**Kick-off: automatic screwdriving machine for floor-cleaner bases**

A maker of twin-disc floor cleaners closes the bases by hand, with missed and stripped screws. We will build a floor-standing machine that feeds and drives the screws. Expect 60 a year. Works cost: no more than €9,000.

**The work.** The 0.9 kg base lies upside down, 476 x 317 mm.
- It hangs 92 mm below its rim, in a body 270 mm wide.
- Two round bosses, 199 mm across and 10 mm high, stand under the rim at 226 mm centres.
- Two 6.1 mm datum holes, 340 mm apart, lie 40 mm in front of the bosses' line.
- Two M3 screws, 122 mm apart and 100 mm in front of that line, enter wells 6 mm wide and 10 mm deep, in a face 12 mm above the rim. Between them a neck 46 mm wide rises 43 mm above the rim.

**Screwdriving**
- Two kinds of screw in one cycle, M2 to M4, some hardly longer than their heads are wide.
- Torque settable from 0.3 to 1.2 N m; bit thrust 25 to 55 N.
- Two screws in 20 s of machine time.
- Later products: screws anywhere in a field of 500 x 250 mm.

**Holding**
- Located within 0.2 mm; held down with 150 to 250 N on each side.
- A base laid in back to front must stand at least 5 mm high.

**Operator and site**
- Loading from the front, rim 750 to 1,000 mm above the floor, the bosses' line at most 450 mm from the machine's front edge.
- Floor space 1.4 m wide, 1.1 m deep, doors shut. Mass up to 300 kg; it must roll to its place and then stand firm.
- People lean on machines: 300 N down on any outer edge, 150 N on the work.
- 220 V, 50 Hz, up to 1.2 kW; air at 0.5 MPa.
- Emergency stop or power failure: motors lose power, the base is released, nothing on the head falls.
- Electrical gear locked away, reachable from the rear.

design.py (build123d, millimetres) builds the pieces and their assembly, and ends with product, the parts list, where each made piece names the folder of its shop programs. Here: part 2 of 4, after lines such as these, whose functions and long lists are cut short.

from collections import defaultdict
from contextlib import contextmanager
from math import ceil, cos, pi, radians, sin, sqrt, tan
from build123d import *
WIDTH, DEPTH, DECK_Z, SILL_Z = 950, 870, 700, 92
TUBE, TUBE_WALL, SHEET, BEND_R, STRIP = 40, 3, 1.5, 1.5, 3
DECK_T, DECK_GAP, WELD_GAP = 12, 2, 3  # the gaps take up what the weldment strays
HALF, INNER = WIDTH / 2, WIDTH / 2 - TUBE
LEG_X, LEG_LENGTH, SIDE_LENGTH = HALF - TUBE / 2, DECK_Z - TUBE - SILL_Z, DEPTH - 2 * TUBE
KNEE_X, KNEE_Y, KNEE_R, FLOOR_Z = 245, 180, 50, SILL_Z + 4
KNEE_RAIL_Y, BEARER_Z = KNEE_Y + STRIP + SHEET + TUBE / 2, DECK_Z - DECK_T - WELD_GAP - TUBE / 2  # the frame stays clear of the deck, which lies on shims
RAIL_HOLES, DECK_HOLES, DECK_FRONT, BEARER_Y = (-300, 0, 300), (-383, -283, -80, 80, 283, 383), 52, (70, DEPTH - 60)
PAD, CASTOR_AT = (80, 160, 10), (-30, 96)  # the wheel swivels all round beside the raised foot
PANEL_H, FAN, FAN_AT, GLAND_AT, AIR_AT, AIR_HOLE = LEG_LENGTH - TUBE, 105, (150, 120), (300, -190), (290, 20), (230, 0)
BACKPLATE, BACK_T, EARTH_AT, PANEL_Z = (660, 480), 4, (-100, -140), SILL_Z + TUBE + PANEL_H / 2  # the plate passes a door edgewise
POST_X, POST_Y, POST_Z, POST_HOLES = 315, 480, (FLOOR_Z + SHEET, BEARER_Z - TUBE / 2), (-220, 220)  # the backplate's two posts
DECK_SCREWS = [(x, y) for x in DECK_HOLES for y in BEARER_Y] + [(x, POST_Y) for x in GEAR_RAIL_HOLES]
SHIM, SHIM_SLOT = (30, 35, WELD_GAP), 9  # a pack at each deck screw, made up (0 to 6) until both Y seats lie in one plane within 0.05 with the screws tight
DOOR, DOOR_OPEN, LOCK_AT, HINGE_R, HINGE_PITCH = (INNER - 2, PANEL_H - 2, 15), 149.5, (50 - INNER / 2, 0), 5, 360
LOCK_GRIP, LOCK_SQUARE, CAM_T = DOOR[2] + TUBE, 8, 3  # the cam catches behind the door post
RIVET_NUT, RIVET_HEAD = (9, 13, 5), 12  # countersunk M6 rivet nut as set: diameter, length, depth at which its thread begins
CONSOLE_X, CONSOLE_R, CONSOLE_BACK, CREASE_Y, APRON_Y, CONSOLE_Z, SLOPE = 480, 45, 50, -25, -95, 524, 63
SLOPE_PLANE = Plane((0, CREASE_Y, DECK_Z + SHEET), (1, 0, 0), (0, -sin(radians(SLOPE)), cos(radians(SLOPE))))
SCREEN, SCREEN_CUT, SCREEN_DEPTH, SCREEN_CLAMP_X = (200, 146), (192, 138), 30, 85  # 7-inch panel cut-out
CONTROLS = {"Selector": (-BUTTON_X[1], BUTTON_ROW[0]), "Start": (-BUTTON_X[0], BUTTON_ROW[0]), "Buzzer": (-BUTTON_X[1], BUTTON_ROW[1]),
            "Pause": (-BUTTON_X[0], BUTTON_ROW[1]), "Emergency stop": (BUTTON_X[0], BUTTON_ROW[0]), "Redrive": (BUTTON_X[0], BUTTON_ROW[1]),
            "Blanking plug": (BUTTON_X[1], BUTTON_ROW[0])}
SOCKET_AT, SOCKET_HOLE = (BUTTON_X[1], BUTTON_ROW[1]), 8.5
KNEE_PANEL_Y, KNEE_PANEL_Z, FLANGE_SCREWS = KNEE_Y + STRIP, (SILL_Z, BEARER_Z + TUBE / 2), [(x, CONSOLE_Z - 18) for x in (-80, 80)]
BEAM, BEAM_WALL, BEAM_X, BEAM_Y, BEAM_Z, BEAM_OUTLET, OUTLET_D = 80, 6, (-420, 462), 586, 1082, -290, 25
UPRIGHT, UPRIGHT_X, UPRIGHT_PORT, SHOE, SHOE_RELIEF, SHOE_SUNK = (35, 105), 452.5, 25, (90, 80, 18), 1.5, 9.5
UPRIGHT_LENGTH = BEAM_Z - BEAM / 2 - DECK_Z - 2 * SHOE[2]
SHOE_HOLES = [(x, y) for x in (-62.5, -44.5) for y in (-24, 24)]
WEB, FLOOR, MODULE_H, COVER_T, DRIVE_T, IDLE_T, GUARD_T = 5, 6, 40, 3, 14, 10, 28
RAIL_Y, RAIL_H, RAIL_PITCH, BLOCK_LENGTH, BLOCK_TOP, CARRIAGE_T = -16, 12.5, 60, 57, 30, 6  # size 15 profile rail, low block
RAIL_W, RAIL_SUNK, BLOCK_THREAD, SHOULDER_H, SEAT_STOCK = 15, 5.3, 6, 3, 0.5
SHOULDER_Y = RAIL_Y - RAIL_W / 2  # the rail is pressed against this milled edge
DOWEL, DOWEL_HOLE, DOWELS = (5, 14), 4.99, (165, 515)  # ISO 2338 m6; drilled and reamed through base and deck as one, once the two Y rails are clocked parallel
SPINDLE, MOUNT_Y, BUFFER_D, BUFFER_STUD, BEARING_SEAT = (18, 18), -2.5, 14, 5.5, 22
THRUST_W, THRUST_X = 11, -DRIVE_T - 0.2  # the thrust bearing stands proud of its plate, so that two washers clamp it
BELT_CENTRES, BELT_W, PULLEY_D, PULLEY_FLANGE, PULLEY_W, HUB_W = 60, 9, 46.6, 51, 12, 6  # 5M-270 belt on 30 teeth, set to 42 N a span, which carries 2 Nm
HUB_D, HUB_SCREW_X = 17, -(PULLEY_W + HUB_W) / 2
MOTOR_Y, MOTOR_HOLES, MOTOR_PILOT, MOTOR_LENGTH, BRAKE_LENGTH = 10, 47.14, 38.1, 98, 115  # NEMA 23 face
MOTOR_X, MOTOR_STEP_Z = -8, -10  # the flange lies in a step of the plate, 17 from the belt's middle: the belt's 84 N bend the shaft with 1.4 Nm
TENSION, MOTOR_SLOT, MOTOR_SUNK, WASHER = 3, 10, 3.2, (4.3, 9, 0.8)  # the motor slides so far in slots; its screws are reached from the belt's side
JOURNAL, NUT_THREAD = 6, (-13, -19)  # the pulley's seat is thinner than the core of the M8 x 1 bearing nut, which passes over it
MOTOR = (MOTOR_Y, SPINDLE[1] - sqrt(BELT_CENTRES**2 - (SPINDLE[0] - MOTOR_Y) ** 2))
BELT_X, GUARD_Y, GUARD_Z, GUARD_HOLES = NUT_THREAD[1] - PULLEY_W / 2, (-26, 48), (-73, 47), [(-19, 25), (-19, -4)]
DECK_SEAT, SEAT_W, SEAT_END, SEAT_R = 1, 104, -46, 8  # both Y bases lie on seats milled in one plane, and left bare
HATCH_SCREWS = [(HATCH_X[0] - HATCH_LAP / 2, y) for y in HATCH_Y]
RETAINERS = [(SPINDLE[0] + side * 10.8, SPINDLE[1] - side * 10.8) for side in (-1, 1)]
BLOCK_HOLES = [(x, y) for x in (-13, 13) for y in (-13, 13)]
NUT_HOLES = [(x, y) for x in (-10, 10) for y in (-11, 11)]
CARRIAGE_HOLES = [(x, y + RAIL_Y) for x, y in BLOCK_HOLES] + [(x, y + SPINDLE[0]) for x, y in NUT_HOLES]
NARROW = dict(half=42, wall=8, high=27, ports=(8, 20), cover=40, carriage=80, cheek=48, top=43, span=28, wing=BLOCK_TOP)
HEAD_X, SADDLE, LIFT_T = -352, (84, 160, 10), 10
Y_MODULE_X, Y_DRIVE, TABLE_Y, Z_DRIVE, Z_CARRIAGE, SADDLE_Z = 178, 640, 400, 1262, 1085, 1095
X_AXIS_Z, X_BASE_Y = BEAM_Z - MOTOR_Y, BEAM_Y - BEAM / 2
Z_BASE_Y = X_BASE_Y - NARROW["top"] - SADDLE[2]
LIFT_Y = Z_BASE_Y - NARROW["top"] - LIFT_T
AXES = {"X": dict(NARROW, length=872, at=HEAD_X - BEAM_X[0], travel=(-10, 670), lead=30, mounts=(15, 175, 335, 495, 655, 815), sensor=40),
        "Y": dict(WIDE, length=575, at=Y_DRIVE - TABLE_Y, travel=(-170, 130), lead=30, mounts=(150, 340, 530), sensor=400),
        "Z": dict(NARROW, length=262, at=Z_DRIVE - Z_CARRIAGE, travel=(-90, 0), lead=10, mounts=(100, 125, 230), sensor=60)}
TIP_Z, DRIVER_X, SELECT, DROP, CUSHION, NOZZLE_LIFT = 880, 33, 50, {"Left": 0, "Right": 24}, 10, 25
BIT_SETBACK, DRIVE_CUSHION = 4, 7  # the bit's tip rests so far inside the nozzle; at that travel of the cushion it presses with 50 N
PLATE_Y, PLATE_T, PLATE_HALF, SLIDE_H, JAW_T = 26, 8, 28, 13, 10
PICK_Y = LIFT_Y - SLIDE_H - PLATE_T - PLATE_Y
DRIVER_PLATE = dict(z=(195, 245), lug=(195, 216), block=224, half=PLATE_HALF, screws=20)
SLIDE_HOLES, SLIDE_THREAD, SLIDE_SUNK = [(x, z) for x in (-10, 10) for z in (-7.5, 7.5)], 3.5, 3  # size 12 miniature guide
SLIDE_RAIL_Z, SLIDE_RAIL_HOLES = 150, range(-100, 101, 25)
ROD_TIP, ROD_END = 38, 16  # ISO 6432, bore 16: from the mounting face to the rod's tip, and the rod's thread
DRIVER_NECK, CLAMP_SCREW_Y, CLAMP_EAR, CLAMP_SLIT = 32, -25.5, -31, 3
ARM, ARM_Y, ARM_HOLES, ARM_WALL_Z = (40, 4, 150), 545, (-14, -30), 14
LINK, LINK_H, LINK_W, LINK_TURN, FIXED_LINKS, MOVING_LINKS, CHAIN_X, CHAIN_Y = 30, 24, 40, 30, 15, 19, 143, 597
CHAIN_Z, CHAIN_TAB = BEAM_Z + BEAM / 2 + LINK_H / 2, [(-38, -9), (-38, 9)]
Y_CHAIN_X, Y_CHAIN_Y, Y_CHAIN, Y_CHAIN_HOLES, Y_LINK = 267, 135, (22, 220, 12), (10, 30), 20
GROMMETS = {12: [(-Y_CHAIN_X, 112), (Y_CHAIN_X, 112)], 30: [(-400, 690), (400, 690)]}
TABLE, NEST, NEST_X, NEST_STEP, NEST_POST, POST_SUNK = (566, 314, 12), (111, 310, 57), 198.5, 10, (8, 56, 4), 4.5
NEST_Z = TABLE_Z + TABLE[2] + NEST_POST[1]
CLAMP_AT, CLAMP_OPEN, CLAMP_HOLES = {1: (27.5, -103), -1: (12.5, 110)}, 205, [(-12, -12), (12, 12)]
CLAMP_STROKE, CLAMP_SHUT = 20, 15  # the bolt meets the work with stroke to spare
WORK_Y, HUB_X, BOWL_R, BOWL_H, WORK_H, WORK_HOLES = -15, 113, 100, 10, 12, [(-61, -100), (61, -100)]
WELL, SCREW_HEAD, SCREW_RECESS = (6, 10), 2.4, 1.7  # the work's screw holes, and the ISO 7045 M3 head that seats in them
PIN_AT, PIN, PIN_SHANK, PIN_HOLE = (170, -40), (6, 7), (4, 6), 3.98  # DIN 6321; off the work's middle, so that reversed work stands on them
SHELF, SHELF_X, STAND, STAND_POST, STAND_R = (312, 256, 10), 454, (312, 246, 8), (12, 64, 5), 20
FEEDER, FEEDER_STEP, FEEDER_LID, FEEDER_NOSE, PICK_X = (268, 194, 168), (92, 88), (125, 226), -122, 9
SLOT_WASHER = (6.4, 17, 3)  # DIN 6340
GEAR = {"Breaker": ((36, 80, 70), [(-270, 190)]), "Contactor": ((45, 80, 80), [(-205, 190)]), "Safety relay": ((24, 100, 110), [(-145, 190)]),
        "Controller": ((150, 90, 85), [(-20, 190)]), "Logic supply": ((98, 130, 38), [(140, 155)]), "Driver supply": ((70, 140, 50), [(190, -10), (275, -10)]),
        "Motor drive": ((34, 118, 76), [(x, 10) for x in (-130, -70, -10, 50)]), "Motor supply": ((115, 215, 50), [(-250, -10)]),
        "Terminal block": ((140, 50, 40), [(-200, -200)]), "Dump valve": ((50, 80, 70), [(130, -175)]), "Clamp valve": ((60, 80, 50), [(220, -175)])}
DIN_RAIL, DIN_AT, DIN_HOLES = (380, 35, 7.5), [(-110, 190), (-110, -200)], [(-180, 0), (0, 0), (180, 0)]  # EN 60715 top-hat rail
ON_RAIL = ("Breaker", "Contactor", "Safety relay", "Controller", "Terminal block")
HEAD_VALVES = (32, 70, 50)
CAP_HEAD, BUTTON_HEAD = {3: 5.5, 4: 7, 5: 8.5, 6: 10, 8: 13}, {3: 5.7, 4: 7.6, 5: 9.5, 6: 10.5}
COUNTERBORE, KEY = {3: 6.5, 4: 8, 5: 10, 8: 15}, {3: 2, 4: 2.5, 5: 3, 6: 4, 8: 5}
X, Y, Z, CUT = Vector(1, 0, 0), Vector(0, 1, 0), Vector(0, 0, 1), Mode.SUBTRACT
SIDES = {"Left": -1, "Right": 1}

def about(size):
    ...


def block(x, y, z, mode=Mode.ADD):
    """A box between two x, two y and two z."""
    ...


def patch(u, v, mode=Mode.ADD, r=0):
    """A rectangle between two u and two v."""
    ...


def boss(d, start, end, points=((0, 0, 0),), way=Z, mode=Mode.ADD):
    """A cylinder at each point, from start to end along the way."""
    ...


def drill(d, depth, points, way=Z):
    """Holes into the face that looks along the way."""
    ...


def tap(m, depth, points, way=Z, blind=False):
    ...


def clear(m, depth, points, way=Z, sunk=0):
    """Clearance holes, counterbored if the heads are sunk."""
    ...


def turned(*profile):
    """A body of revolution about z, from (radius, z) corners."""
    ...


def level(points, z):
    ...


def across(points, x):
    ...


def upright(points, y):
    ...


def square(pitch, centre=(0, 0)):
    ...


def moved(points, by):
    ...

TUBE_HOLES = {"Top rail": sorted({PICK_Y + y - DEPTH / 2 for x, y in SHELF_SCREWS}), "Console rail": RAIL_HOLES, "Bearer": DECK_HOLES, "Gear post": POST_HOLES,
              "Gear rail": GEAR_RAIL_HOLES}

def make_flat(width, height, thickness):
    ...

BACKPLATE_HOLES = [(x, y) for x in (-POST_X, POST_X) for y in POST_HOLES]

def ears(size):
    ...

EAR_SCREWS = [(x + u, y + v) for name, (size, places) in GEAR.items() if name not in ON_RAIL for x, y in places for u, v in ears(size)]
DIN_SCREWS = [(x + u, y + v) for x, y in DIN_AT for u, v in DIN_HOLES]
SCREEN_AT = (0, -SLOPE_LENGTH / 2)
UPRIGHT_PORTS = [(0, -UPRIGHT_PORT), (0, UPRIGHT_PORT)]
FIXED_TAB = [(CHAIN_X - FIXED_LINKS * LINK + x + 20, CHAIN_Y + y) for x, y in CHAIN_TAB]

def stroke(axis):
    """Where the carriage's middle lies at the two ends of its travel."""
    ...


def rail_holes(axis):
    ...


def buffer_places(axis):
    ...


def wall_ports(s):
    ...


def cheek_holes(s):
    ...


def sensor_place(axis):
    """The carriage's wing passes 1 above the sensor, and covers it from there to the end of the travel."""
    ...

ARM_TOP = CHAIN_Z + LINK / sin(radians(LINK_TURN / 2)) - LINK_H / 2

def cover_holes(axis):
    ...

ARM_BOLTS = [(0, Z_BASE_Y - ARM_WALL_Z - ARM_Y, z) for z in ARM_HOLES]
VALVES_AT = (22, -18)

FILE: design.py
# ---------------------------------------------------------------- bought parts
def make_screw(kind, m, length):
    with BuildPart() as screw:
        top = {"Cap": m, "Button": 0.55 * m, "Set": 0}[kind]
        tip = [(0, -length), (0.38 * m, -length), (m / 2, min(0.12 * m, 0.6) - length), (m / 2, 0)]
        if kind == "Cap":
            turned(*tip, (CAP_HEAD[m] / 2, 0), (CAP_HEAD[m] / 2, 0.9 * m), (0.45 * CAP_HEAD[m], m), (0, m))
        elif kind == "Button":
            turned(*tip, *[(BUTTON_HEAD[m] / 2 * r, top * z) for r, z in ((1, 0), (1, 0.15), (0.9, 0.4), (0.7, 0.75), (0.45, 1), (0, 1))])
        else:
            turned(*tip, (0, 0))
        with BuildSketch(Plane.XY.offset(top)):
            RegularPolygon(KEY[m] * {"Cap": 0.62, "Button": 0.5, "Set": 0.4}[kind], 6, major_radius=False)
        extrude(amount=-m / 2.2, mode=CUT)
    return screw.part


def make_washer_screw(m, length):
    """A button screw with a captive lock washer."""
    washer = m / 4
    with BuildPart() as screw:
        add(Pos(Z=washer) * make_screw("Button", m, length))
        boss(2 * m, 0, washer)
    return screw.part


def make_nut(m, flats, height, collar=0):
    with BuildPart() as nut:
        with BuildSketch():
            RegularPolygon(flats / 2, 6, major_radius=False)
        extrude(amount=height)
        if collar:
            boss(0.9 * flats, height, height + collar)
        drill(m, height + collar, [(0, 0)], -Z)
    return nut.part


def make_ring(bore, outside, height):
    with BuildPart() as ring:
        boss(outside, 0, height)
        drill(bore, height, [(0, 0)], -Z)
    return ring.part


def make_round(*steps, bore=0):
    """A stack of cylinders: (diameter, from, to)."""
    with BuildPart() as stack:
        for step in steps:
            boss(*step)
        if bore:
            boss(bore, -500, 500, mode=CUT)
    return stack.part


def make_rivet_nut():
    d, length, plain = RIVET_NUT
    with BuildPart() as nut:
        turned((3, -length), (d / 2, -length), (d / 2, (d - RIVET_HEAD) / 2), (RIVET_HEAD / 2, 0), (3.5, 0), (3.5, -plain), (3, -plain))
    return nut.part


def make_shim():
    """It slides in toward -y, round its loosened screw."""
    with BuildPart() as shim:
        with BuildSketch():
            RectangleRounded(*SHIM[:2], 2)
            with Locations((0, -SHIM[1] / 2)):
                SlotCenterToCenter(SHIM[1], SHIM_SLOT, rotation=90, mode=CUT)
        extrude(amount=-SHIM[2])
    return shim.part


def make_earth_tab():
    with BuildPart() as tab:
        block(about(12), about(8), (0, 0.8))
        block(about(0.8), about(6.3), (0, 10))
    return tab.part


def make_plug(size, wall):
    with BuildPart() as plug:
        with BuildSketch():
            RectangleRounded(size, size, 3)
        extrude(amount=3)
        block(about(size - 2 * wall), about(size - 2 * wall), (-12, 0))
    return plug.part


def make_foot():
    with BuildPart() as foot:
        turned((0, 8), (40, 8), (40, 12), (14, 36), (14, 46), (8, 46), (8, 120), (0, 120))
    return foot.part


def make_castor():
    with BuildPart() as fork:
        boss(10, 0, PAD[2])
        boss(40, -12, 0)
        for x in (-14, 12):
            block((x, x + 2), (-12, 28), (-58, -10))
        boss(8, -14, 14, [(0, 16, -51)], X)
    return fork.part


def make_castor_wheel():
    return Plane((-11, 16, -51), z_dir=X) * make_ring(8, 50, 22)


def make_hinge_half(pin):
    """A weld-on hinge; the web toward -x takes the seam."""
    with BuildPart() as half:
        ends = (-25, 0) if pin else (0.1, 25)
        boss(2 * HINGE_R - 0.5, *ends)
        block((-HINGE_R, 0), about(6), ends)
        if pin:
            boss(6, 0, 16)
        else:
            drill(6.1, 18, [(0, 0)], -Z)
    return half.part


def make_lock_body():
    """Its head lies outside the door, and its nut inside."""
    with BuildPart() as body:
        boss(22, 1 - LOCK_GRIP, 0)
        block(about(22), about(20), (-LOCK_GRIP, 0), Mode.INTERSECT)
        boss(28, 0, 5)
        drill(12.1, LOCK_GRIP + 5, [(0, 0, 5)])
    return body.part


def make_lock_spindle():
    with BuildPart() as spindle:
        boss(12, -LOCK_GRIP, 5)
        block(about(LOCK_SQUARE), about(LOCK_SQUARE), (0.5 - LOCK_GRIP - CAM_T, 0))
        block(about(2), about(13), (1, 5), CUT)
        tap(6, 12, [(0, 0, 0.5 - LOCK_GRIP - CAM_T)], -Z)
    return spindle.part


def make_lock_cam():
    with BuildPart() as cam:
        with BuildSketch(Plane.XY.offset(-LOCK_GRIP)):
            patch((-42, 9), about(18), r=3)
            Rectangle(LOCK_SQUARE + 0.1, LOCK_SQUARE + 0.1, mode=CUT)
        extrude(amount=-CAM_T)
    return cam.part

def make_rail(axis):
    low, high = stroke(axis)
    with BuildPart() as rail:
        block((low - 28, high + 28), (SHOULDER_Y, SHOULDER_Y + RAIL_W), (FLOOR, FLOOR + RAIL_H))
        boss(3, low - 28, high + 28, [(0, RAIL_Y + y, FLOOR + 8) for y in about(15)], X, CUT)
        clear(4, RAIL_H, level(rail_holes(axis), FLOOR + RAIL_H), sunk=RAIL_SUNK)
    return rail.part


def make_guide_block():
    with BuildPart() as guide:
        block(about(BLOCK_LENGTH), about(34), (FLOOR + 4.5, BLOCK_TOP))
        block(about(BLOCK_LENGTH), about(15.1), (0, FLOOR + RAIL_H + 0.05), CUT)
        boss(2.9, *about(BLOCK_LENGTH), [(0, y, FLOOR + 8) for y in about(15)], X)  # the ball rows
        tap(4, BLOCK_THREAD, level(BLOCK_HOLES, BLOCK_TOP))
    return guide.part


def make_ball_screw(axis):
    length, end, shoulder = AXES[axis]["length"], NUT_THREAD[1] - PULLEY_W - HUB_W, THRUST_X + THRUST_W
    with BuildPart() as screw:
        for step in ((JOURNAL, end, NUT_THREAD[1]), (8, NUT_THREAD[1], shoulder), (12, shoulder, length), (8.005, length, length + 6.5)):  # the last is a k5 seat
            boss(*step, way=X)
        block((end, BELT_X), (-5, 0.5 - JOURNAL / 2), about(8), CUT)
    return screw.part


def make_ball_nut():
    with BuildPart() as nut:
        block(about(40), about(30), (-11, BLOCK_TOP - SPINDLE[1]))
        drill(12, 40, [(20, 0, 0)], X)
        tap(4, 8, level(NUT_HOLES, BLOCK_TOP - SPINDLE[1]))
    return nut.part

def make_motor(length):
    with BuildPart() as motor:
        block((0, length), about(57), about(57))
        for y, z in square(57):
            block((5, length), (y - 9.5, y + 9.5), (z - 9.5, z + 9.5), CUT)
        boss(MOTOR_PILOT, -1.6, 0, way=X)
        tap(4, 5, across(square(MOTOR_HOLES), 0), -X)
        drill(8.1, 12, [(-1.6, 0, 0)], -X)
    return motor.part


def make_motor_shaft():
    with BuildPart() as shaft:
        boss(8, -30, 10, way=X)
        block((-30, -10), (-5, -3.5), about(8), CUT)
    return shaft.part


def make_pulley(bore):
    """The belt's middle is at x = 0. The hub points away from the bearing; both pulleys slide on with the belt round them."""
    with BuildPart() as pulley:
        boss(PULLEY_D, *about(PULLEY_W), way=X)
        for side in (-1, 1):
            boss(PULLEY_FLANGE, side * (PULLEY_W / 2 - 1), side * PULLEY_W / 2, way=X)
        boss(HUB_D, -PULLEY_W / 2 - HUB_W, 0, way=X)
        boss(bore, -PULLEY_W - HUB_W, PULLEY_W, way=X, mode=CUT)
        tap(4, HUB_D / 2, [(HUB_SCREW_X, -HUB_D / 2, 0)], -Y)
    return pulley.part


def make_belt():
    middle = [(a + b) / 2 for a, b in zip(SPINDLE, MOTOR)]
    with BuildPart() as belt:
        with BuildSketch(Plane.YZ):
            SlotCenterPoint(middle, SPINDLE, PULLEY_D + 3.4)
            SlotCenterPoint(middle, SPINDLE, PULLEY_D, mode=CUT)
        extrude(amount=BELT_W / 2, both=True)
    return belt.part


def make_sensor():
    with BuildPart() as sensor:
        block((-20, 8), (-10, 0), (-7, 7))
        clear(3, 10, [(0, 0, 0)], Y)
    return sensor.part


def make_slide_rail():
    with BuildPart() as rail:
        block(about(12), (-8, 0), about(212))
        boss(2.4, *about(212), [(x, -5.5) for x in about(12)], mode=CUT)
        clear(3, 8, [(0, -8, z) for z in SLIDE_RAIL_HOLES], -Y, sunk=4.5)
    return rail.part


def make_slide_block():
    with BuildPart() as guide:
        block(about(27), (-SLIDE_H, -3), about(34))
        block(about(12.1), (-8.05, 0), about(34), CUT)
        boss(2.3, *about(34), [(x, -5.5) for x in about(12)])
        tap(3, SLIDE_THREAD, upright(SLIDE_HOLES, -SLIDE_H), -Y)
    return guide.part


CYLINDER_PORTS, ELBOW_X, REED_Z = (11, 143), 15.5, 122


def make_cylinder():
    """Both ports have flow regulators. The lower one has a check valve too, which the upper port's air opens through a pilot tube: with the air dumped the ram stays up, and is free to rise."""
    with BuildPart() as cylinder:
        for step in ((16, -16, 0), (21, 0, 22), (18, 22, 135), (21, 135, 150), (14, 150, 157)):
            boss(*step)
        for step in ((9, 9, 20), (4, 20, 25), (7, 25, 29)):
            boss(*step, [(0, 0, z) for z in CYLINDER_PORTS], X)
        boss(9, 0, 15, [(ELBOW_X, 0, z) for z in CYLINDER_PORTS])
        boss(7, 0, 13, [(ELBOW_X, 0, z) for z in CYLINDER_PORTS], Y)  # the pilot tube's sockets
        with BuildSketch(Plane.XY.offset(150)):
            RegularPolygon(9.5, 6, major_radius=False)
        extrude(amount=5)
        drill(6.1, 173, [(0, 0, 157)])
    return cylinder.part


def make_cylinder_switch():
    """A reed switch on a band: it reports that the ram is up."""
    with BuildPart() as switch:
        boss(19.5, REED_Z - 4, REED_Z + 4)
        block((-15, 0), about(7), (REED_Z - 11, REED_Z + 11))
        boss(18, 0, 150, mode=CUT)
    return switch.part


def make_piston_rod():
    return make_round((6, -ROD_TIP, 226), (14, 226, 229), (12, 229, 294))


def make_driver():
    with BuildPart() as driver:
        with BuildSketch(Plane.XZ):
            with BuildLine():
                side = Spline((23.5, 10), (20.2, 38), (20, 90), (21, 115), (23.5, 140), tangents=((-0.1, 1), (0, 1)))
                FilletPolyline(side @ 1, (23.5, 208), (0, 208), radius=9)
                Polyline((0, 208), (0, 10), side @ 0)
            make_face()
        revolve(axis=Axis.Z)
        boss(16, 208, 222)
        block(about(12), (-30, -21.5), (160, 192), CUT)  # the rating plate's recess
        block(about(16), (-30, -17), (94, 154), CUT)
        drill(2.5, 8, [(14, -20, z) for z in (19, 27)], -Y)
    return driver.part


def make_driver_nose():
    with BuildPart() as nose:
        neck = DRIVER_NECK / 2
        turned((5.05, -49), (11, -49), (neck - 0.5, -43), (neck - 0.5, -JAW_T), (neck, -JAW_T), (neck, 0), (21, 0), (23, 10), (0, 10), (0, -35), (5.05, -35))
    return nose.part


def make_driver_lever():  # the controller starts the driver, so its lever stands fixed
    with BuildPart() as lever:
        with BuildSketch(Plane.YZ):
            Polygon((-17, 94), (-17, 154), (-25, 154), (-27, 130), (-27, 94), align=None)
        extrude(amount=7.5, both=True)
        fillet(lever.edges().filter_by(lambda e: e.center().Y < -24 and abs(e.center().X) > 7), 3)
    return lever.part


def make_bit():
    with BuildPart() as bit:
        tip = BIT_SETBACK - DRIVER_PLATE["z"][0]
        turned((0, tip), (0.5, tip), (2, tip + 3), (2, -62), (5, -62), (5, -35.1), (0, -35.1))
    return bit.part


def make_link():
    """Hinged at the origin; its pins carry the next link."""
    r, side = LINK_H / 2, LINK_W / 2
    with BuildPart() as link:
        with BuildSketch(Plane.XZ.offset(side - 2.5)):
            Circle(r)
            patch((0, LINK - 8), (-r, r))
            Circle(4.1, mode=CUT)
            with Locations((LINK, 0)):
                Circle(r + 0.3, mode=CUT)
        extrude(amount=2.5)
        with BuildSketch(Plane.XZ.offset(side - 5.2)):
            patch((r + 1, LINK), (-r, r))
            with Locations((LINK, 0)):
                Circle(r)
        extrude(amount=2.5)
        boss(8, side - 2.7, side, [(LINK, 0, 0)], -Y)
        block((r + 1, LINK - r - 0.5), (1 - side, 0), (-r, r))
        block((0, LINK), (5.2 - side, 0), (2 - r, r - 2), CUT)
        mirror(about=Plane.XZ)
    return link.part


def make_chain_end():
    """The bracket at the head, on the last link's pins."""
    with BuildPart() as end:
        add(Rot(Y=180) * make_link())
        block((-45, -LINK_H / 2 - 1), about(LINK_W - 6), (-LINK_H / 2, 2 - LINK_H / 2))
        clear(4, 2, level(CHAIN_TAB, -LINK_H / 2), -Z)
    return end.part


def make_chain_run():
    """The links that never leave the beam, with their bracket."""
    start, low = -FIXED_LINKS * LINK, -LINK_H / 2
    link = make_link()
    with BuildPart() as run:
        with Locations(*[(start + k * LINK, 0) for k in range(FIXED_LINKS)]):
            add(link)
        block((start - 25, -LINK / 2), about(LINK_W - 12), (low, low + 2))
        clear(4, 2, [(x - CHAIN_X, y - CHAIN_Y, low) for x, y in FIXED_TAB], -Z)
    return run.part


def make_y_chain(length):
    width, _, height = Y_CHAIN
    with BuildPart() as run:
        block(about(width), (0, length), (0, height))
        block(about(width - 6), (0, length), (2, height - 1.5), CUT)
        for y in range(0, length, Y_LINK):
            block(about(width - 6), (y, y + 15), (2, height), CUT)
            block(about(width), (y + 18, y + 20), (height - 4, height), CUT)
        clear(4, 2, [(0, y, 2) for y in Y_CHAIN_HOLES])
    return run.part


CLAMP_PORTS = (9, 37)


def make_swing_clamp():
    with BuildPart() as body:
        block(about(36), about(36), (0, 45))
        chamfer(body.edges().filter_by(Axis.Z), 3)
        boss(32, 45, 62)
        for step in ((10, 18, 30), (4, 30, 35), (7, 35, 38)):  # flow regulators
            boss(*step, [(0, 0, z) for z in CLAMP_PORTS], X)
        boss(8, 0, 12, [(25, 0, z) for z in CLAMP_PORTS], -Y)
        drill(12.1, 45, [(0, 0, 62)])
        tap(5, 12, CLAMP_HOLES, -Z)
    return body.part


def make_clamp_switch():
    """A reed switch: it reports the arm down on the work."""
    with BuildPart() as switch:
        block((18, 22), (8, 13), (12, 34))
    return switch.part


def make_locating_pin(flattened=False):
    """The flattened one bears only across the line between the two."""
    (d, height), (shank, depth) = PIN, PIN_SHANK
    with BuildPart() as pin:
        turned((0, -depth), (shank / 2, -depth), (shank / 2, 0), (d / 2, 0), (d / 2, height - 4), (d / 2 - 4 * tan(radians(15)), height), (0, height))
        if flattened:
            with BuildSketch():
                Circle(d)
                Polygon((0, -3.8), (2.3, 0), (0, 3.8), (-2.3, 0), align=None, mode=CUT)
            extrude(amount=height, mode=CUT)
    return pin.part


def make_clamp_arm():
    with BuildPart() as arm:
        block((-11, 42), about(15), (88, 104))
        chamfer(arm.edges().filter_by(Axis.Z), 2)
    return arm.part


def make_clamp_bolt():
    tip = NEST[2] - NEST_STEP + WORK_H + CLAMP_SHUT
    return Pos(35, 0) * make_round((9, tip, tip + 5), (5, tip + 5, 88))


def make_presenter():
    (length, width, height), (step, ledge) = FEEDER, FEEDER_STEP
    with BuildPart() as case:
        with BuildSketch(Plane.XZ) as side:
            Polygon((0, 4), (length, 4), (length, height), (step, height), (step, ledge), (0, ledge), align=None)
            fillet(side.vertices(), 3)
        extrude(amount=width / 2, both=True)
        boss(18, 0, 4, [(x, y) for x in (25, length - 25) for y in about(width - 40)])
        block(FEEDER_LID, about(width), (height - 2, height), CUT)
        block((step, step + 1), (-85, -35), (122, 156), CUT)  # counter window
        block((step, step + 1), (35, 80), (136, 154), CUT)
        block((0, 2), about(5), (55, ledge), CUT)
        for way in (Y, -Y):  # the case's screws
            heads = [(8, 45), (52, 82), (110, 162), (244, 162), (260, 120), (260, 55)]
            drill(5, 1, upright(heads, way.Y * width / 2), way)
        drill(5, 1, across([(y, 50) for y in (-50, -15, 20)], 0), -X)
    return case.part


def make_presenter_lid():
    with BuildPart() as lid:
        block(FEEDER_LID, about(FEEDER[1]), (FEEDER[2] - 2, FEEDER[2]))
        drill(15, 2, [(203, -62, FEEDER[2])])
    return lid.part


def make_presenter_switch():
    with BuildPart() as switch:
        block((245, 259), (-72, -52), (FEEDER[2], FEEDER[2] + 3))
    return switch.part


def make_presenter_track():
    step, ledge = FEEDER_STEP
    with BuildPart() as track:
        block((4, step - 3), about(16), (ledge, ledge + 2))
        for y in (-4, 1.6):
            block((20, step - 3), (y, y + 2.4), (ledge, ledge + 7))
        boss(30, ledge, ledge + 7, [(PICK_X + 6, 8)])  # separating disc
        boss(5.6, ledge + 6, ledge + 9.4, [(PICK_X, 0)] + [(x, 0) for x in range(32, 62, 7)])  # screws in the queue
        block((64, step - 3), about(24), (ledge, ledge + 22))  # gate and hold-down
        boss(6, ledge + 22, ledge + 25, [(70, -6), (82, 6)])
    return track.part


def work_outline(inset):
    with BuildSketch() as outline:
        with Locations((HUB_X, 0)):
            Circle(118 - inset)
        Polygon((0, inset - 122), (HUB_X, inset - 118), (180, inset - 97), (238 - inset, -45), (220, 20), (70, 115), (38, 190 - inset), (0, 195 - inset), align=None)
        mirror(about=Plane.YZ)
    return outline.sketch


def make_work_shell():
    """The work: the base of a twin-disc floor cleaner, upside down."""
    with BuildPart() as shell:
        extrude(work_outline(0), WORK_H - 3)
        boss(2 * BOWL_R - 1, -BOWL_H, 0, [(-HUB_X, 0), (HUB_X, 0)])
        with BuildSketch(Plane.XY.offset(-89)):
            patch((-135, 135), (-170, 60), r=10)
        extrude(amount=46)
        with BuildSketch(Plane.XY.offset(-43)):
            patch((-130, 130), (-128, 60), r=10)
        extrude(amount=43)
        with BuildSketch(Plane.XY.offset(-92)):
            with Locations((0, -150)):
                Ellipse(90, 34)
        extrude(amount=5)
        boss(46, -135, -70, [(0, 0, 20)], Y)
        block(about(46), (-135, -70), (-43, 20))
        boss(36, -135, -90, [(0, 0, 20)], Y, CUT)
        block(about(36), (-135, -90), (-43, 20), CUT)
        block(about(52), (-170, -135), (-58, -43), CUT)
        drill(*WELL, level(WORK_HOLES, WORK_H))
        drill(PIN[0] + 0.1, PIN[1] + 1, [(x, PIN_AT[1], -BOWL_H) for x in (-PIN_AT[0], PIN_AT[0])], -Z)  # its two moulded datum holes
    return shell.part


def make_work_sole():
    hubs = [(-HUB_X, 0), (HUB_X, 0)]
    with BuildPart() as sole:
        extrude(Pos(Z=WORK_H - 3) * work_outline(3), 3)
        block(about(47), (-135, -69.5), (0, 50), CUT)
        drill(186, 2, level(hubs, WORK_H))
        for step in ((104, WORK_H - 2, 15), (66, 15, 25), (71, 25, 32)):
            boss(*step, hubs)
        drill(WELL[0], 3, level(WORK_HOLES, WORK_H))
    return sole.part


def make_screen():
    with BuildPart() as screen:
        with BuildSketch():
            RectangleRounded(*SCREEN, 5)
        extrude(amount=6)
        block(about(SCREEN_CUT[0] - 2), about(SCREEN_CUT[1] - 2), (-SCREEN_DEPTH, 0))
        block(about(154), (-41, 47), (4, 6), CUT)
        tap(4, 10, [(x, 0, -SCREEN_DEPTH) for x in (-SCREEN_CLAMP_X, SCREEN_CLAMP_X)], -Z)
    return screen.part


def make_screen_glass():
    return Pos(0, 3, 4) * make_flat(154, 88, 1)


def make_screen_clamp():
    with BuildPart() as clamp:
        block((SCREEN_CLAMP_X - 6, 102), about(60), (-SCREEN_DEPTH - 4, -SHEET))
        block((0, 98), about(60), (-SCREEN_DEPTH - 1, 0), CUT)  # it stands off the case, so that its screw draws the bezel onto the panel
        clear(4, 3, [(SCREEN_CLAMP_X, 0, -SCREEN_DEPTH - 1)])
    return clamp.part


def make_switch():
    with BuildPart() as switch:
        turned((0, -45), (10, -45), (10, -14), (11, -14), (11, 0), (14.5, 0), (14.5, 7), (13, 10), (11.1, 10), (11.1, 1), (0, 1))
    return switch.part


def make_knob():
    with BuildPart() as knob:
        boss(22, 1.1, 12)
        with BuildSketch(Plane.XY.offset(12)):
            SlotOverall(22, 6, rotation=-50)
        extrude(amount=10)
    return knob.part


def make_mushroom():
    with BuildPart() as head:
        turned((0, 6), (11, 6), (11, 16), (20, 16), (20, 24), (16, 28), (0, 30))
    return head.part


def make_buzzer():
    with BuildPart() as buzzer:
        turned((0, -45), (10, -45), (10, -14), (11, -14), (11, 0), (14.5, 0), (14.5, 10), (12, 13), (10, 13), (10, 10), (7, 10), (7, 13), (0, 13))
    return buzzer.part


def make_socket():
    with BuildPart() as socket:
        turned((0, -14), (4, -14), (4, 0), (6, 0), (6, 5), (2, 5), (2, -12), (0, -12))
    return socket.part


def make_gear(size):
    """A boxed unit with two fixing ears."""
    with BuildPart() as unit:
        block(about(size[0]), about(size[1]), (0, size[2]))
        block(about(20), about(size[1] + 24), (0, 3))
        clear(4, 3, level(ears(size), 3))
    return unit.part


def make_din_rail():
    length, width, height = DIN_RAIL
    with BuildPart() as rail:
        block(about(length), about(27), (0, height))
        block(about(length), about(width), (height - 1, height))
        block(about(length), about(25), (1, height), CUT)
        clear(4, 1, level(DIN_HOLES, 1))
    return rail.part


def make_rail_gear(size):
    """A boxed unit whose clips snap behind the lips of the top-hat rail."""
    _, width, height = DIN_RAIL
    with BuildPart() as unit:
        block(about(size[0]), about(size[1]), (height, size[2]))
        block(about(size[0]), about(width + 8), (height, 25), CUT)
        block(about(size[0]), about(width - 2), (height, 25))
        with BuildSketch(Plane.YZ):
            Polygon((width / 2, 25), (width / 2, height - 1), (width / 2 - 0.7, height - 1), (width / 2 + 1.2, 3), (width / 2 + 1.2, 25), align=None)
            mirror(about=Plane.YZ)
        extrude(amount=10, both=True)
    return unit.part


def make_plug_top():
    with BuildPart() as plug:
        block(about(36), (0, 40), (0, 30))
        boss(4.8, 40, 59, [(x, 0, 15) for x in (-9.5, 9.5)], Y)
    return plug.part


def make_fan():
    with BuildPart() as fan:
        block(about(120), about(120), (-25, 0))
        drill(114, 25, [(0, 0)])
        boss(44, -25, -2)
        with PolarLocations(0, 3):
            block(about(116), about(8), (-25, -22))
        tap(4, 10, square(FAN))
    return fan.part


def make_air_unit():
    with BuildPart() as unit:
        block(about(40), about(40), (0, 48))
        boss(34, -90, -20, [(0, 0, 28)], Y)
        boss(28, 20, 60, [(0, 0, 28)], Y)
        boss(36, 48, 62)
        boss(12, -36, 36, [(0, 0, 28)], X)
        tap(4, 10, [(-12, 0), (12, 0)], -Z)
    return unit.part


# ---------------------------------------------------------------- where each copy goes, in the order of assembly
at, bodies, joins, steps, joints = defaultdict(list), {"frame": []}, [], [[]], []
couples, stops, springs, cables = [], [], [], []


def spot(plane, p):
    return plane.location * (p if isinstance(p, Location) else Pos(p))


def aim(plane, way):
    return plane.from_local_coords(way) - plane.origin


def copy(piece, place, body="frame"):
    at[piece].append(place)
    bodies.setdefault(body, []).append(f"{piece}-{len(at[piece])}")
    return bodies[body][-1]


def put(names, way, travel, plane=Plane.XY):
    steps[-1].append({"put": [*names], "from": aim(plane, way), "travel": travel})
    return names


def fit(piece, places, way=Z, travel=60, plane=Plane.XY, body="frame"):
    return put([copy(piece, spot(plane, p), body) for p in places], way, travel, plane)


def unit(parts, place, way=Z, travel=60, plane=Plane.XY):
    """The parts of one bought unit, each with its body."""
    return put([copy(piece, spot(plane, place), body) for piece, body in parts.items()], way, travel, plane)


def screws(size, points, way=Z, plane=Plane.XY, body="frame", sunk=6):
    return fit(size, [Plane(Vector(p), z_dir=way).location for p in points], way, int(size.rpartition("x")[2]) + sunk, plane, body)


def through_top():
    """The last thing came in through the cabinet's open top."""
    step = steps[-1][-1]
    step["path"] = [step.pop("from") * step.pop("travel"), Z * (DECK_Z - SILL_Z)]


def join(kind, these, those):
    joins.extend([a, b, kind] for a in these for b in those)


def joint(name, kind, on, plane, point, axis, **more):
    joints.append({"name": name, "type": kind, "on": on, "moves": name, "at": plane.from_local_coords(point), "axis": aim(plane, axis), **more})


@contextmanager
def aside(name, *path):
    """A group that is built on the bench, and comes in along the path."""
    steps.append([])
    yield
    group = {"group": name, "steps": steps.pop()}
    steps[-1] += [group, {"put": ["@" + name], "path": path}]


def frame_at(x, y, z, x_dir=X, z_dir=Z):
    return Plane((x, y, z), x_dir, z_dir)


BACK = frame_at(0, POST_Y + TUBE / 2, sum(POST_Z) / 2, -X, Y)
DOORS = {name: frame_at(side * INNER / 2, DEPTH + DOOR[2], PANEL_Z, X * side, Y) for name, side in SIDES.items()}
WALLS = {side: frame_at(side * (HALF - TUBE_WALL) - (side > 0) * SHEET, DEPTH / 2, PANEL_Z, Y, X) for side in (-1, 1)}

def build_cabinet():
    """The weldment, its doors and its feet."""
    low, high, rear, sides = SILL_Z + TUBE / 2, DECK_Z - TUBE / 2, DEPTH - TUBE / 2, []
    for side in (-1, 1):
        with aside(f"side frame {side}", X * 60 * side):
            sill = fit("Side rail", [Pos(side * LEG_X, DEPTH / 2, low) * Rot(Z=90)])
            legs = [fit("Leg", [Pos(side * LEG_X, y, SILL_Z + LEG_LENGTH / 2) * Rot(Y=90)], way)[0] for y, way in ((TUBE / 2, -Y), (rear, Y))]
            top = fit("Top rail", [Pos(side * LEG_X, DEPTH / 2, high) * Rot(Z=90)])
            join("weld", legs, sill + top)
            for leg, y, end in zip(legs, (TUBE / 2, rear), (1, -1)):
                plate = frame_at(side * LEG_X, y, SILL_Z - PAD[2] / 2, X * side, Z * side * end)
                join("weld", fit("Foot plate", [plate.location], -Z), [leg] + sill)
            join("weld", fit("Service panel" if side > 0 else "Side panel", [WALLS[side].location], X * side), legs + sill + top)
        sides.append((sill[0], top[0], *legs))
    sills, tops, front_legs, rear_legs = zip(*sides)
    facing_back = Rot(X=-90)
    knee_rails = fit("Cross rail", [(0, KNEE_RAIL_Y, z) for z in (low, BEARER_Z)], Z, 50)
    rear_rails = fit("Cross rail", [(0, rear, z) for z in (low, high)], Y)
    post = fit("Door post", [Pos(0, rear, PANEL_Z) * Rot(Y=90)], Y)
    join("weld", post, rear_rails)
    join("weld", knee_rails[:1], sills)
    join("weld", rear_rails[:1], rear_legs)
    bottom = fit("Floor", [(0, (KNEE_RAIL_Y + rear) / 2, FLOOR_Z)], Z, 50)
    join("weld", bottom, [*sills, knee_rails[0], rear_rails[0]])
    posts = fit("Gear post", [frame_at(x, POST_Y, sum(POST_Z) / 2, Z, Y).location for x in (-POST_X, POST_X)])
    gear_rail = fit("Gear rail", [(0, POST_Y, BEARER_Z)])
    join("weld", posts, bottom + gear_rail)
    join("weld", knee_rails[1:] + rear_rails[1:] + gear_rail + fit("Console rail", [(0, TUBE / 2, high)]) + fit("Bearer", [(0, y, BEARER_Z) for y in BEARER_Y]), tops)
    with aside("knee panel", Y * -20):
        knee = fit("Knee panel", [Pos(0, KNEE_PANEL_Y + SHEET, 0) * Rot(X=90)])
        join("press", fit("Clinch nut", [Pos(p) * facing_back for p in upright(FLANGE_SCREWS, KNEE_PANEL_Y + SHEET)], Y, 10), knee)
    join("weld", knee, knee_rails)
    for side, leg, sill in zip((-1, 1), front_legs, sills):
        corner = [frame_at(side * KNEE_X, 0, z, X * side, Z * side).location for z in (FLOOR_Z + SHEET / 2, (FLOOR_Z + CONSOLE_Z - WELD_GAP) / 2, low)]
        floor = fit("Pedestal floor", corner[:1], Z, 50)
        panel = fit("Pedestal panel", corner[1:2], -Y, 200)
        join("weld", floor, [sill] + panel)
        join("weld", panel, [leg] + knee)
        join("weld", fit("Plinth", corner[2:], -Y, 200), panel)
    join("weld", fit("Knee plinth", [Pos(0, KNEE_Y, low) * facing_back], -Z), knee)
    for (name, side), leg in zip(SIDES.items(), rear_legs):
        body, pivot = f"{name.lower()} door", Vector(side * (INNER - 1 + HINGE_R), DEPTH + HINGE_R, PANEL_Z)
        with aside(body, Y * 60):
            door = fit("Door", [(0, 0, 0)], plane=DOORS[name], body=body)
            join("weld", fit("Earth tab", [Pos(DOOR[0] / 2 - 40, 0, -SHEET) * Rot(X=180)], -Z, 30, DOORS[name], body), door)
        for z, tilt in zip(about(HINGE_PITCH), (0, 180)):  # the pins point at each other, so a locked door can't be lifted off
            half = lambda turn: Pos(pivot + Z * z) * Rot(Z=turn) * Rot(X=tilt)
            pin, socket = put([copy("Hinge pin", half(90)), copy("Hinge socket", half(90 - 90 * side), body)], Y, 30)
            joins.extend([[pin, leg, "weld"], [socket, door[0], "weld"]])
        joint(body, "hinge", "frame", Plane.XY, pivot, Z * -side, range=[0, DOOR_OPEN], after={f"{name.lower()} lock": 90})
        stops.extend([{"joint": body, "at": 0, "between": door + post}, {"joint": body, "at": DOOR_OPEN, "between": door + [leg]}])
    join("weld", fit("Earth tab", [(INNER + 15, DEPTH / 2 + GLAND_AT[0], SILL_Z + TUBE)], Z, 30), sills[1:])  # the cabinet's own earth point, under the mains gland
    for tube, holes in TUBE_HOLES.items():
        for number, place in enumerate(at[tube], 1):
            join("crimp", fit("Rivet nut", [(x, 0, TUBE / 2) for x in holes], Z, 30, Plane(place)), [f"{tube}-{number}"])
    join("press", fit("Tube plug", [Pos(-LEG_X, DEPTH, high) * facing_back], Y), tops[:1])
    join("press", fit("Tube plug", [Pos(LEG_X, DEPTH, high) * facing_back], Y), tops[1:])
    for side in (-1, 1):
        for y, end in ((TUBE / 2, 1), (rear, -1)):
            with aside(f"foot {side} {end}", Z * -50):
                unit({"Foot": "frame", "Foot sole": "frame"}, (side * LEG_X, y, 0))
                fit("Foot nut", [(side * LEG_X, y, SILL_Z - PAD[2] - 14.8)])
            castor = Pos(side * (LEG_X + CASTOR_AT[0]), y + end * CASTOR_AT[1], SILL_Z - PAD[2]) * Rot(Z=90 - 90 * end)
            unit({"Castor": "frame", "Castor wheel": "frame"}, castor, -Z, 20)


def build_controls():
    with aside("control gear", Y * 60, Z * 620):
        fit("Backplate", [(0, 0, 0)], plane=BACK)
        rails = dict(zip(DIN_AT, fit("Top-hat rail", level(DIN_AT, BACK_T), plane=BACK)))
        screws("Lock-washer screw M4x8", level(DIN_SCREWS, BACK_T + 1), plane=BACK)
        for name in ON_RAIL:
            places = GEAR[name][1]
            join("snap", fit(name, level(places, BACK_T), plane=BACK), [rail for (x, y), rail in rails.items() if y == places[0][1]])
        for name in (name for name in GEAR if name not in ON_RAIL):
            fit(name, level(GEAR[name][1], BACK_T), plane=BACK)
        screws("Lock-washer screw M4x8", level(EAR_SCREWS, BACK_T + 3), plane=BACK)
        screws("Earth stud with lock washer M6x20", level([EARTH_AT], BACK_T), plane=BACK)
    screws("Button screw with thread lock M6x16", level(BACKPLATE_HOLES, BACK_T), plane=BACK, sunk=150)
    through_top()
    wall = WALLS[1]
    fit("Fan", [FAN_AT], -Z, 40, wall)
    screws("Button screw M4x10", level(square(FAN, FAN_AT), SHEET), plane=wall)
    fit("Air unit", level([AIR_AT], SHEET), plane=wall)
    screws("Button screw M4x10", [(AIR_AT[0] + x, AIR_AT[1]) for x in (-12, 12)], -Z, wall, sunk=60)
    through_top()
    fit("Mains gland", level([GLAND_AT], SHEET), plane=wall)
    fit("Gland nut", level([GLAND_AT], -5), -Z, 60, wall)
    through_top()
    join("press", fit("Small grommet", level([AIR_HOLE], SHEET), plane=wall), ["Service panel-1"])
    for name, plane in DOORS.items():
        door, lock = f"{name.lower()} door", f"{name.lower()} lock"
        unit({"Lock body": door, "Lock spindle": lock}, LOCK_AT, Z, 70, plane)
        for piece, place, body in (("Lock nut", Pos(Z=-SHEET - 5), door), ("Lock cam", Pos(), lock), ("Lock-washer screw M6x12", Pos(Z=-LOCK_GRIP - CAM_T) * Rot(X=180), lock)):
            fit(piece, [Pos(LOCK_AT) * place], -Z, 130, plane, body)
            through_top()
        joint(lock, "hinge", door, plane, LOCK_AT, Z, range=[0, 90])
    fit("Deck shim", [Pos(x, y, DECK_Z - DECK_T) * Rot(Z=180 * (y > POST_Y)) for x, y in DECK_SCREWS])
    with aside("deck", Z * 60):
        deck = fit("Deck", [(0, 0, DECK_Z)])
        join("weld", fit("Earth tab", [Pos(0, POST_Y + 200, DECK_Z - DECK_T) * Rot(X=180)], -Z, 30), deck)
    screws("Button screw M6x30", level(DECK_SCREWS, DECK_Z))
    join("press", fit("Small grommet", level(GROMMETS[12], DECK_Z)) + fit("Grommet", level(GROMMETS[30], DECK_Z)), deck)


def build_console():
    face = SLOPE_PLANE
    with aside("console", Y * -200):
        panel, floor = fit("Console", [(0, 0, 0)]), fit("Console floor", [(0, 0, CONSOLE_Z)], -Z)
        join("weld", panel + fit("Earth tab", [(380, APRON_Y / 2, CONSOLE_Z + SHEET)], Y, 300), floor)
        for name, side in SIDES.items():
            join("weld", fit(f"{name} cheek", [(0, 0, 0)], X * side), panel + floor)
        unit({"Touchscreen": "frame", "Screen glass": "frame"}, SCREEN_AT, plane=face)
        fit("Screen clamp", [Pos(SCREEN_AT) * Rot(Z=turn) for turn in (0, 180)], -Z, 35, face)
        screws("Button screw M4x12", [(x, SCREEN_AT[1], -SCREEN_DEPTH - 4) for x in (-SCREEN_CLAMP_X, SCREEN_CLAMP_X)], -Z, face)
        for name in ("Start", "Pause", "Redrive", "Emergency stop"):
            unit({f"{name} switch": "frame", f"{name} button": name.lower()}, CONTROLS[name], plane=face)
            joint(name.lower(), "slide", "frame", face, CONTROLS[name], -Z, range=[0, 4])
        unit({"Selector switch": "frame", "Selector knob": "power"}, CONTROLS["Selector"], plane=face)
        joint("power", "hinge", "frame", face, CONTROLS["Selector"], -Z, range=[0, 90])
        for name in ("Buzzer", "Blanking plug"):
            fit(name, [CONTROLS[name]], plane=face)
        fit("Switch nut", level(CONTROLS.values(), -SHEET - 5), -Z, 45, face)
        fit("Earthing socket", [SOCKET_AT], plane=face)
        fit("Socket nut", level([SOCKET_AT], -SHEET - 4), -Z, 20, face)
    screws("Button screw with thread lock M6x16", [(x, TUBE / 2, DECK_Z + SHEET) for x in RAIL_HOLES])
    fit("Slot washer M6", [Pos(p) * Rot(X=90) for p in upright(FLANGE_SCREWS, KNEE_PANEL_Y - SHEET)], -Y)
    screws("Button screw with thread lock M6x16", upright(FLANGE_SCREWS, KNEE_PANEL_Y - SHEET - SLOT_WASHER[2]), -Y)


def fit_pulley(piece, plane, centre, body, screw):
    pulley = fit(piece, [(BELT_X, *centre)], -X, 30, plane, body)
    screws(f"Set screw with thread lock {screw}", [(BELT_X + HUB_SCREW_X, centre[0] - HUB_D / 2, centre[1])], -Y, plane, body)
    return pulley


def build_module(axis, name, plane, on, slide, way):
    """One ball-screw axis, built aside and screwed down. Its motor lies behind the base and drives the screw by a belt."""
    s, wide, spindle, rotor = AXES[axis], axis == "Y", f"{name} screw", f"{name} motor"
    kind, length, middle = "Wide" if wide else "Narrow", s["length"], s["at"]
    here = dict(plane=plane, body=on)
    along = lambda x: Plane((x, *SPINDLE), z_dir=X).location
    with aside(f"{name} module", way):
        base = fit(f"{axis} base", [(0, 0, 0)], **here)
        fit(f"{axis} rail", [(0, 0, 0)], **here)
        screws("Cap screw M4x12", level(rail_holes(axis), FLOOR + RAIL_H - RAIL_SUNK), **here)
        guide, = fit("Guide block", [(middle, RAIL_Y)], -X, middle + BLOCK_LENGTH, plane, slide)
        buffers = fit("Buffer", buffer_places(axis), **here)
        fit(f"{kind} end plate", [(length, 0, 0)], X, **here)
        screws("Button screw M4x20", across(wall_ports(s), length + IDLE_T), X, **here)
        with aside(spindle, aim(plane, X * -10), aim(plane, Z * 50)):
            screw, nut = put([copy(f"{axis} ball screw", spot(plane, (0, *SPINDLE)), spindle), copy(f"{axis} ball nut", spot(plane, (middle, *SPINDLE)), slide)], Z, 50, plane)
            join("press", unit({"Bearing outer ring": on, "Bearing inner ring": spindle}, along(length), X, 10, plane)[1:], [screw])
        fit(f"{kind} drive plate", [(0, 0, 0)], -X, **here)
        screws("Cap screw M4x20", across(wall_ports(s), 4.5 - DRIVE_T), -X, **here)
        unit({"Thrust bearing outer ring": on, "Thrust bearing inner ring": spindle}, along(THRUST_X), -X, 40, plane)
        fit("Large washer M4", [Plane(p, z_dir=-X).location for p in across(RETAINERS, THRUST_X)], -X, 10, **here)
        screws("Button screw with thread lock M4x8", across(RETAINERS, THRUST_X - 1), -X, **here)
        fit("Thin nut with thread lock M8", [along(THRUST_X - 4)], -X, 30, plane, spindle)
        # The carriage ties the nut to the rail: both end plates are centred by it and drawn tight now, before pulley and guard cover their screws
        fit(f"{kind} carriage", [(middle, 0, 0)], plane=plane, body=slide)
        screws("Button screw with thread lock M4x8", moved(CARRIAGE_HOLES, (middle, 0, BLOCK_TOP + CARRIAGE_T - 2.5)), Z, plane, slide)
        motor, shaft = unit({"Brake motor": on, "Brake motor shaft": rotor} if axis == "Z" else {"Motor": on, "Motor shaft": rotor}, (MOTOR_X, *MOTOR), X, 40, plane)
        fit("Washer M4", [Plane(p, z_dir=-X).location for p in across(square(MOTOR_HOLES, MOTOR), MOTOR_SUNK - DRIVE_T)], -X, 30, **here)
        screws("Button screw with thread lock M4x10", across(square(MOTOR_HOLES, MOTOR), MOTOR_SUNK - DRIVE_T - WASHER[2]), -X, **here)
        pulleys = fit_pulley("Screw pulley", plane, SPINDLE, spindle, "M4x6") + fit_pulley("Pulley", plane, MOTOR, rotor, "M4x5")
        belt = copy("Belt", spot(plane, (BELT_X, 0, 0)), on)
        steps[-1].append({"put": [belt], "in_place": "wound"})  # the endless belt is looped over both pulleys while the motor is loose
        fit("Belt guard", [(-DRIVE_T, 0, 0)], -X, **here)
        screws("Cap screw M4x30", across(GUARD_HOLES, 6 - DRIVE_T - GUARD_T), -X, **here)
        fit("Home sensor", [sensor_place(axis)], -Y, **here)
        screws("Cap screw M3x16", moved([sensor_place(axis)], Y * -10), -Y, **here)
    screws("Button screw M5x12", [(x, MOUNT_Y, WEB) for x in s["mounts"]], **here)
    if wide:
        join("press", fit("Dowel", [(x, MOUNT_Y, WEB - DOWEL[1]) for x in DOWELS], **here), base + ["Deck-1"])
        fit("Hatch", [(0, 0, DECK_SEAT)], -X, 40, **here)
        screws("Button screw with thread lock M4x8", level(HATCH_SCREWS, DECK_SEAT + SHEET), **here)
    else:
        fit(f"{axis} cover", [(0, 0, 0)], **here)
        screws("Button screw M3x8", level(cover_holes(axis), MODULE_H), **here)
    turns = [360 * t / s["lead"] for t in s["travel"]]
    first = {"after": HEAD_UP} if axis != "Z" else {"holds_by": [motor, shaft]}
    joint(rotor, "hinge", on, plane, (0, *MOTOR), -X, range=turns, **first)
    joint(spindle, "hinge", on, plane, (0, *SPINDLE), -X, range=turns)
    if any(j["name"] == slide for j in joints):
        couples.append({"follows": spindle, "drive": slide, "ratio": 360 / s["lead"], "between": [screw, nut]})
        couples.append({"follows": rotor, "drive": spindle, "between": pulleys[::-1], "belt": belt})
    else:
        joint(slide, "slide", on, plane, (middle, RAIL_Y, FLOOR + RAIL_H), X, range=list(s["travel"]))
        couples.append({"follows": spindle, "drive": rotor, "between": pulleys, "belt": belt})
        couples.append({"follows": slide, "drive": spindle, "ratio": s["lead"] / 360, "between": [nut, screw]})
    stops.extend({"joint": slide, "at": t, "between": [guide, buffer]} for t, buffer in zip(s["travel"], buffers))


Y_PLANES = {name: frame_at(side * Y_MODULE_X, Y_DRIVE, DECK_Z - DECK_SEAT, -Y, Z) for name, side in (("y", -1), ("second y", 1))}
X_PLANE, Z_PLANE = frame_at(BEAM_X[0], X_BASE_Y, X_AXIS_Z, X, -Y), frame_at(HEAD_X, Z_BASE_Y, Z_DRIVE, -Z, -Y)
LIFT = frame_at(HEAD_X, LIFT_Y, TIP_Z)
SLIDES = {name: frame_at(HEAD_X + side * DRIVER_X, PICK_Y, TIP_Z - DROP[name]) for name, side in SIDES.items()}
ARM_PLANE = frame_at(HEAD_X + NARROW["half"], ARM_Y, ARM_TOP)
NESTS = {side: frame_at(side * NEST_X, TABLE_Y, NEST_Z) for side in (-1, 1)}
STANDS = {side: frame_at(side * SHELF_X, PICK_Y, DECK_Z, X * side) for side in (-1, 1)}
HEAD_UP = {"z motor": AXES["Z"]["travel"][0] * 360 / AXES["Z"]["lead"]}  # the controller lifts the head before it runs X or Y, or lowers a ram
FEEDER_Z = SHELF[2] + STAND_POST[1] + STAND[2]

def build_bridge():
    for side in (-1, 1):
        ends = [frame_at(side * UPRIGHT_X, BEAM_Y, DECK_Z + SHOE[2] + z, X * side, way) for z, way in ((0, -Z), (UPRIGHT_LENGTH, Z))]
        with aside(f"upright {side}", Z * 30):
            fit("Upright", [ends[0].origin])
            for end in ends:
                fit("Shoe", [(0, 0, 0)], plane=end)
                screws("Cap screw M8x20", level(UPRIGHT_PORTS, SHOE[2] - SHOE_SUNK), plane=end)
        screws("Cap screw M6x25", SHOE_HOLES, -Z, ends[0])
    beam = fit("Beam", [(0, BEAM_Y, BEAM_Z)])
    screws("Cap screw M6x25", [(side * (UPRIGHT_X + x), BEAM_Y + y, BEAM_Z - BEAM / 2 - SHOE[2]) for x, y in SHOE_HOLES for side in (-1, 1)], -Z)
    join("press", fit("Beam plug", [Pos(BEAM_X[1], BEAM_Y, BEAM_Z) * Rot(Y=90)], X), beam)
    join("press", fit("Beam grommet", [Pos(BEAM_OUTLET, BEAM_Y + BEAM / 2, BEAM_Z) * Rot(X=-90)], Y), beam)
    build_module("X", "x", X_PLANE, "frame", "x", X * -120)
    saddle = frame_at(HEAD_X, Z_BASE_Y + SADDLE[2], X_AXIS_Z)
    fit("Saddle", [(0, 0, 0)], -Y, plane=saddle, body="x")
    screws("Cap screw with thread lock M5x16", upright(cheek_holes(NARROW), 5.5 - SADDLE[2]), -Y, saddle, "x")
    build_module("Z", "z", Z_PLANE, "x", "z", Z * 320)
    fit("Chain arm", [(0, 0, 0)], X, plane=ARM_PLANE, body="x")
    screws("Cap screw M4x12", moved(ARM_BOLTS, X * ARM[1]), X, ARM_PLANE, "x")
    fit("Head valves", [VALVES_AT], plane=ARM_PLANE, body="x")
    screws("Lock-washer screw M4x8", moved(ears(HEAD_VALVES), (*VALVES_AT, 3)), plane=ARM_PLANE, body="x")
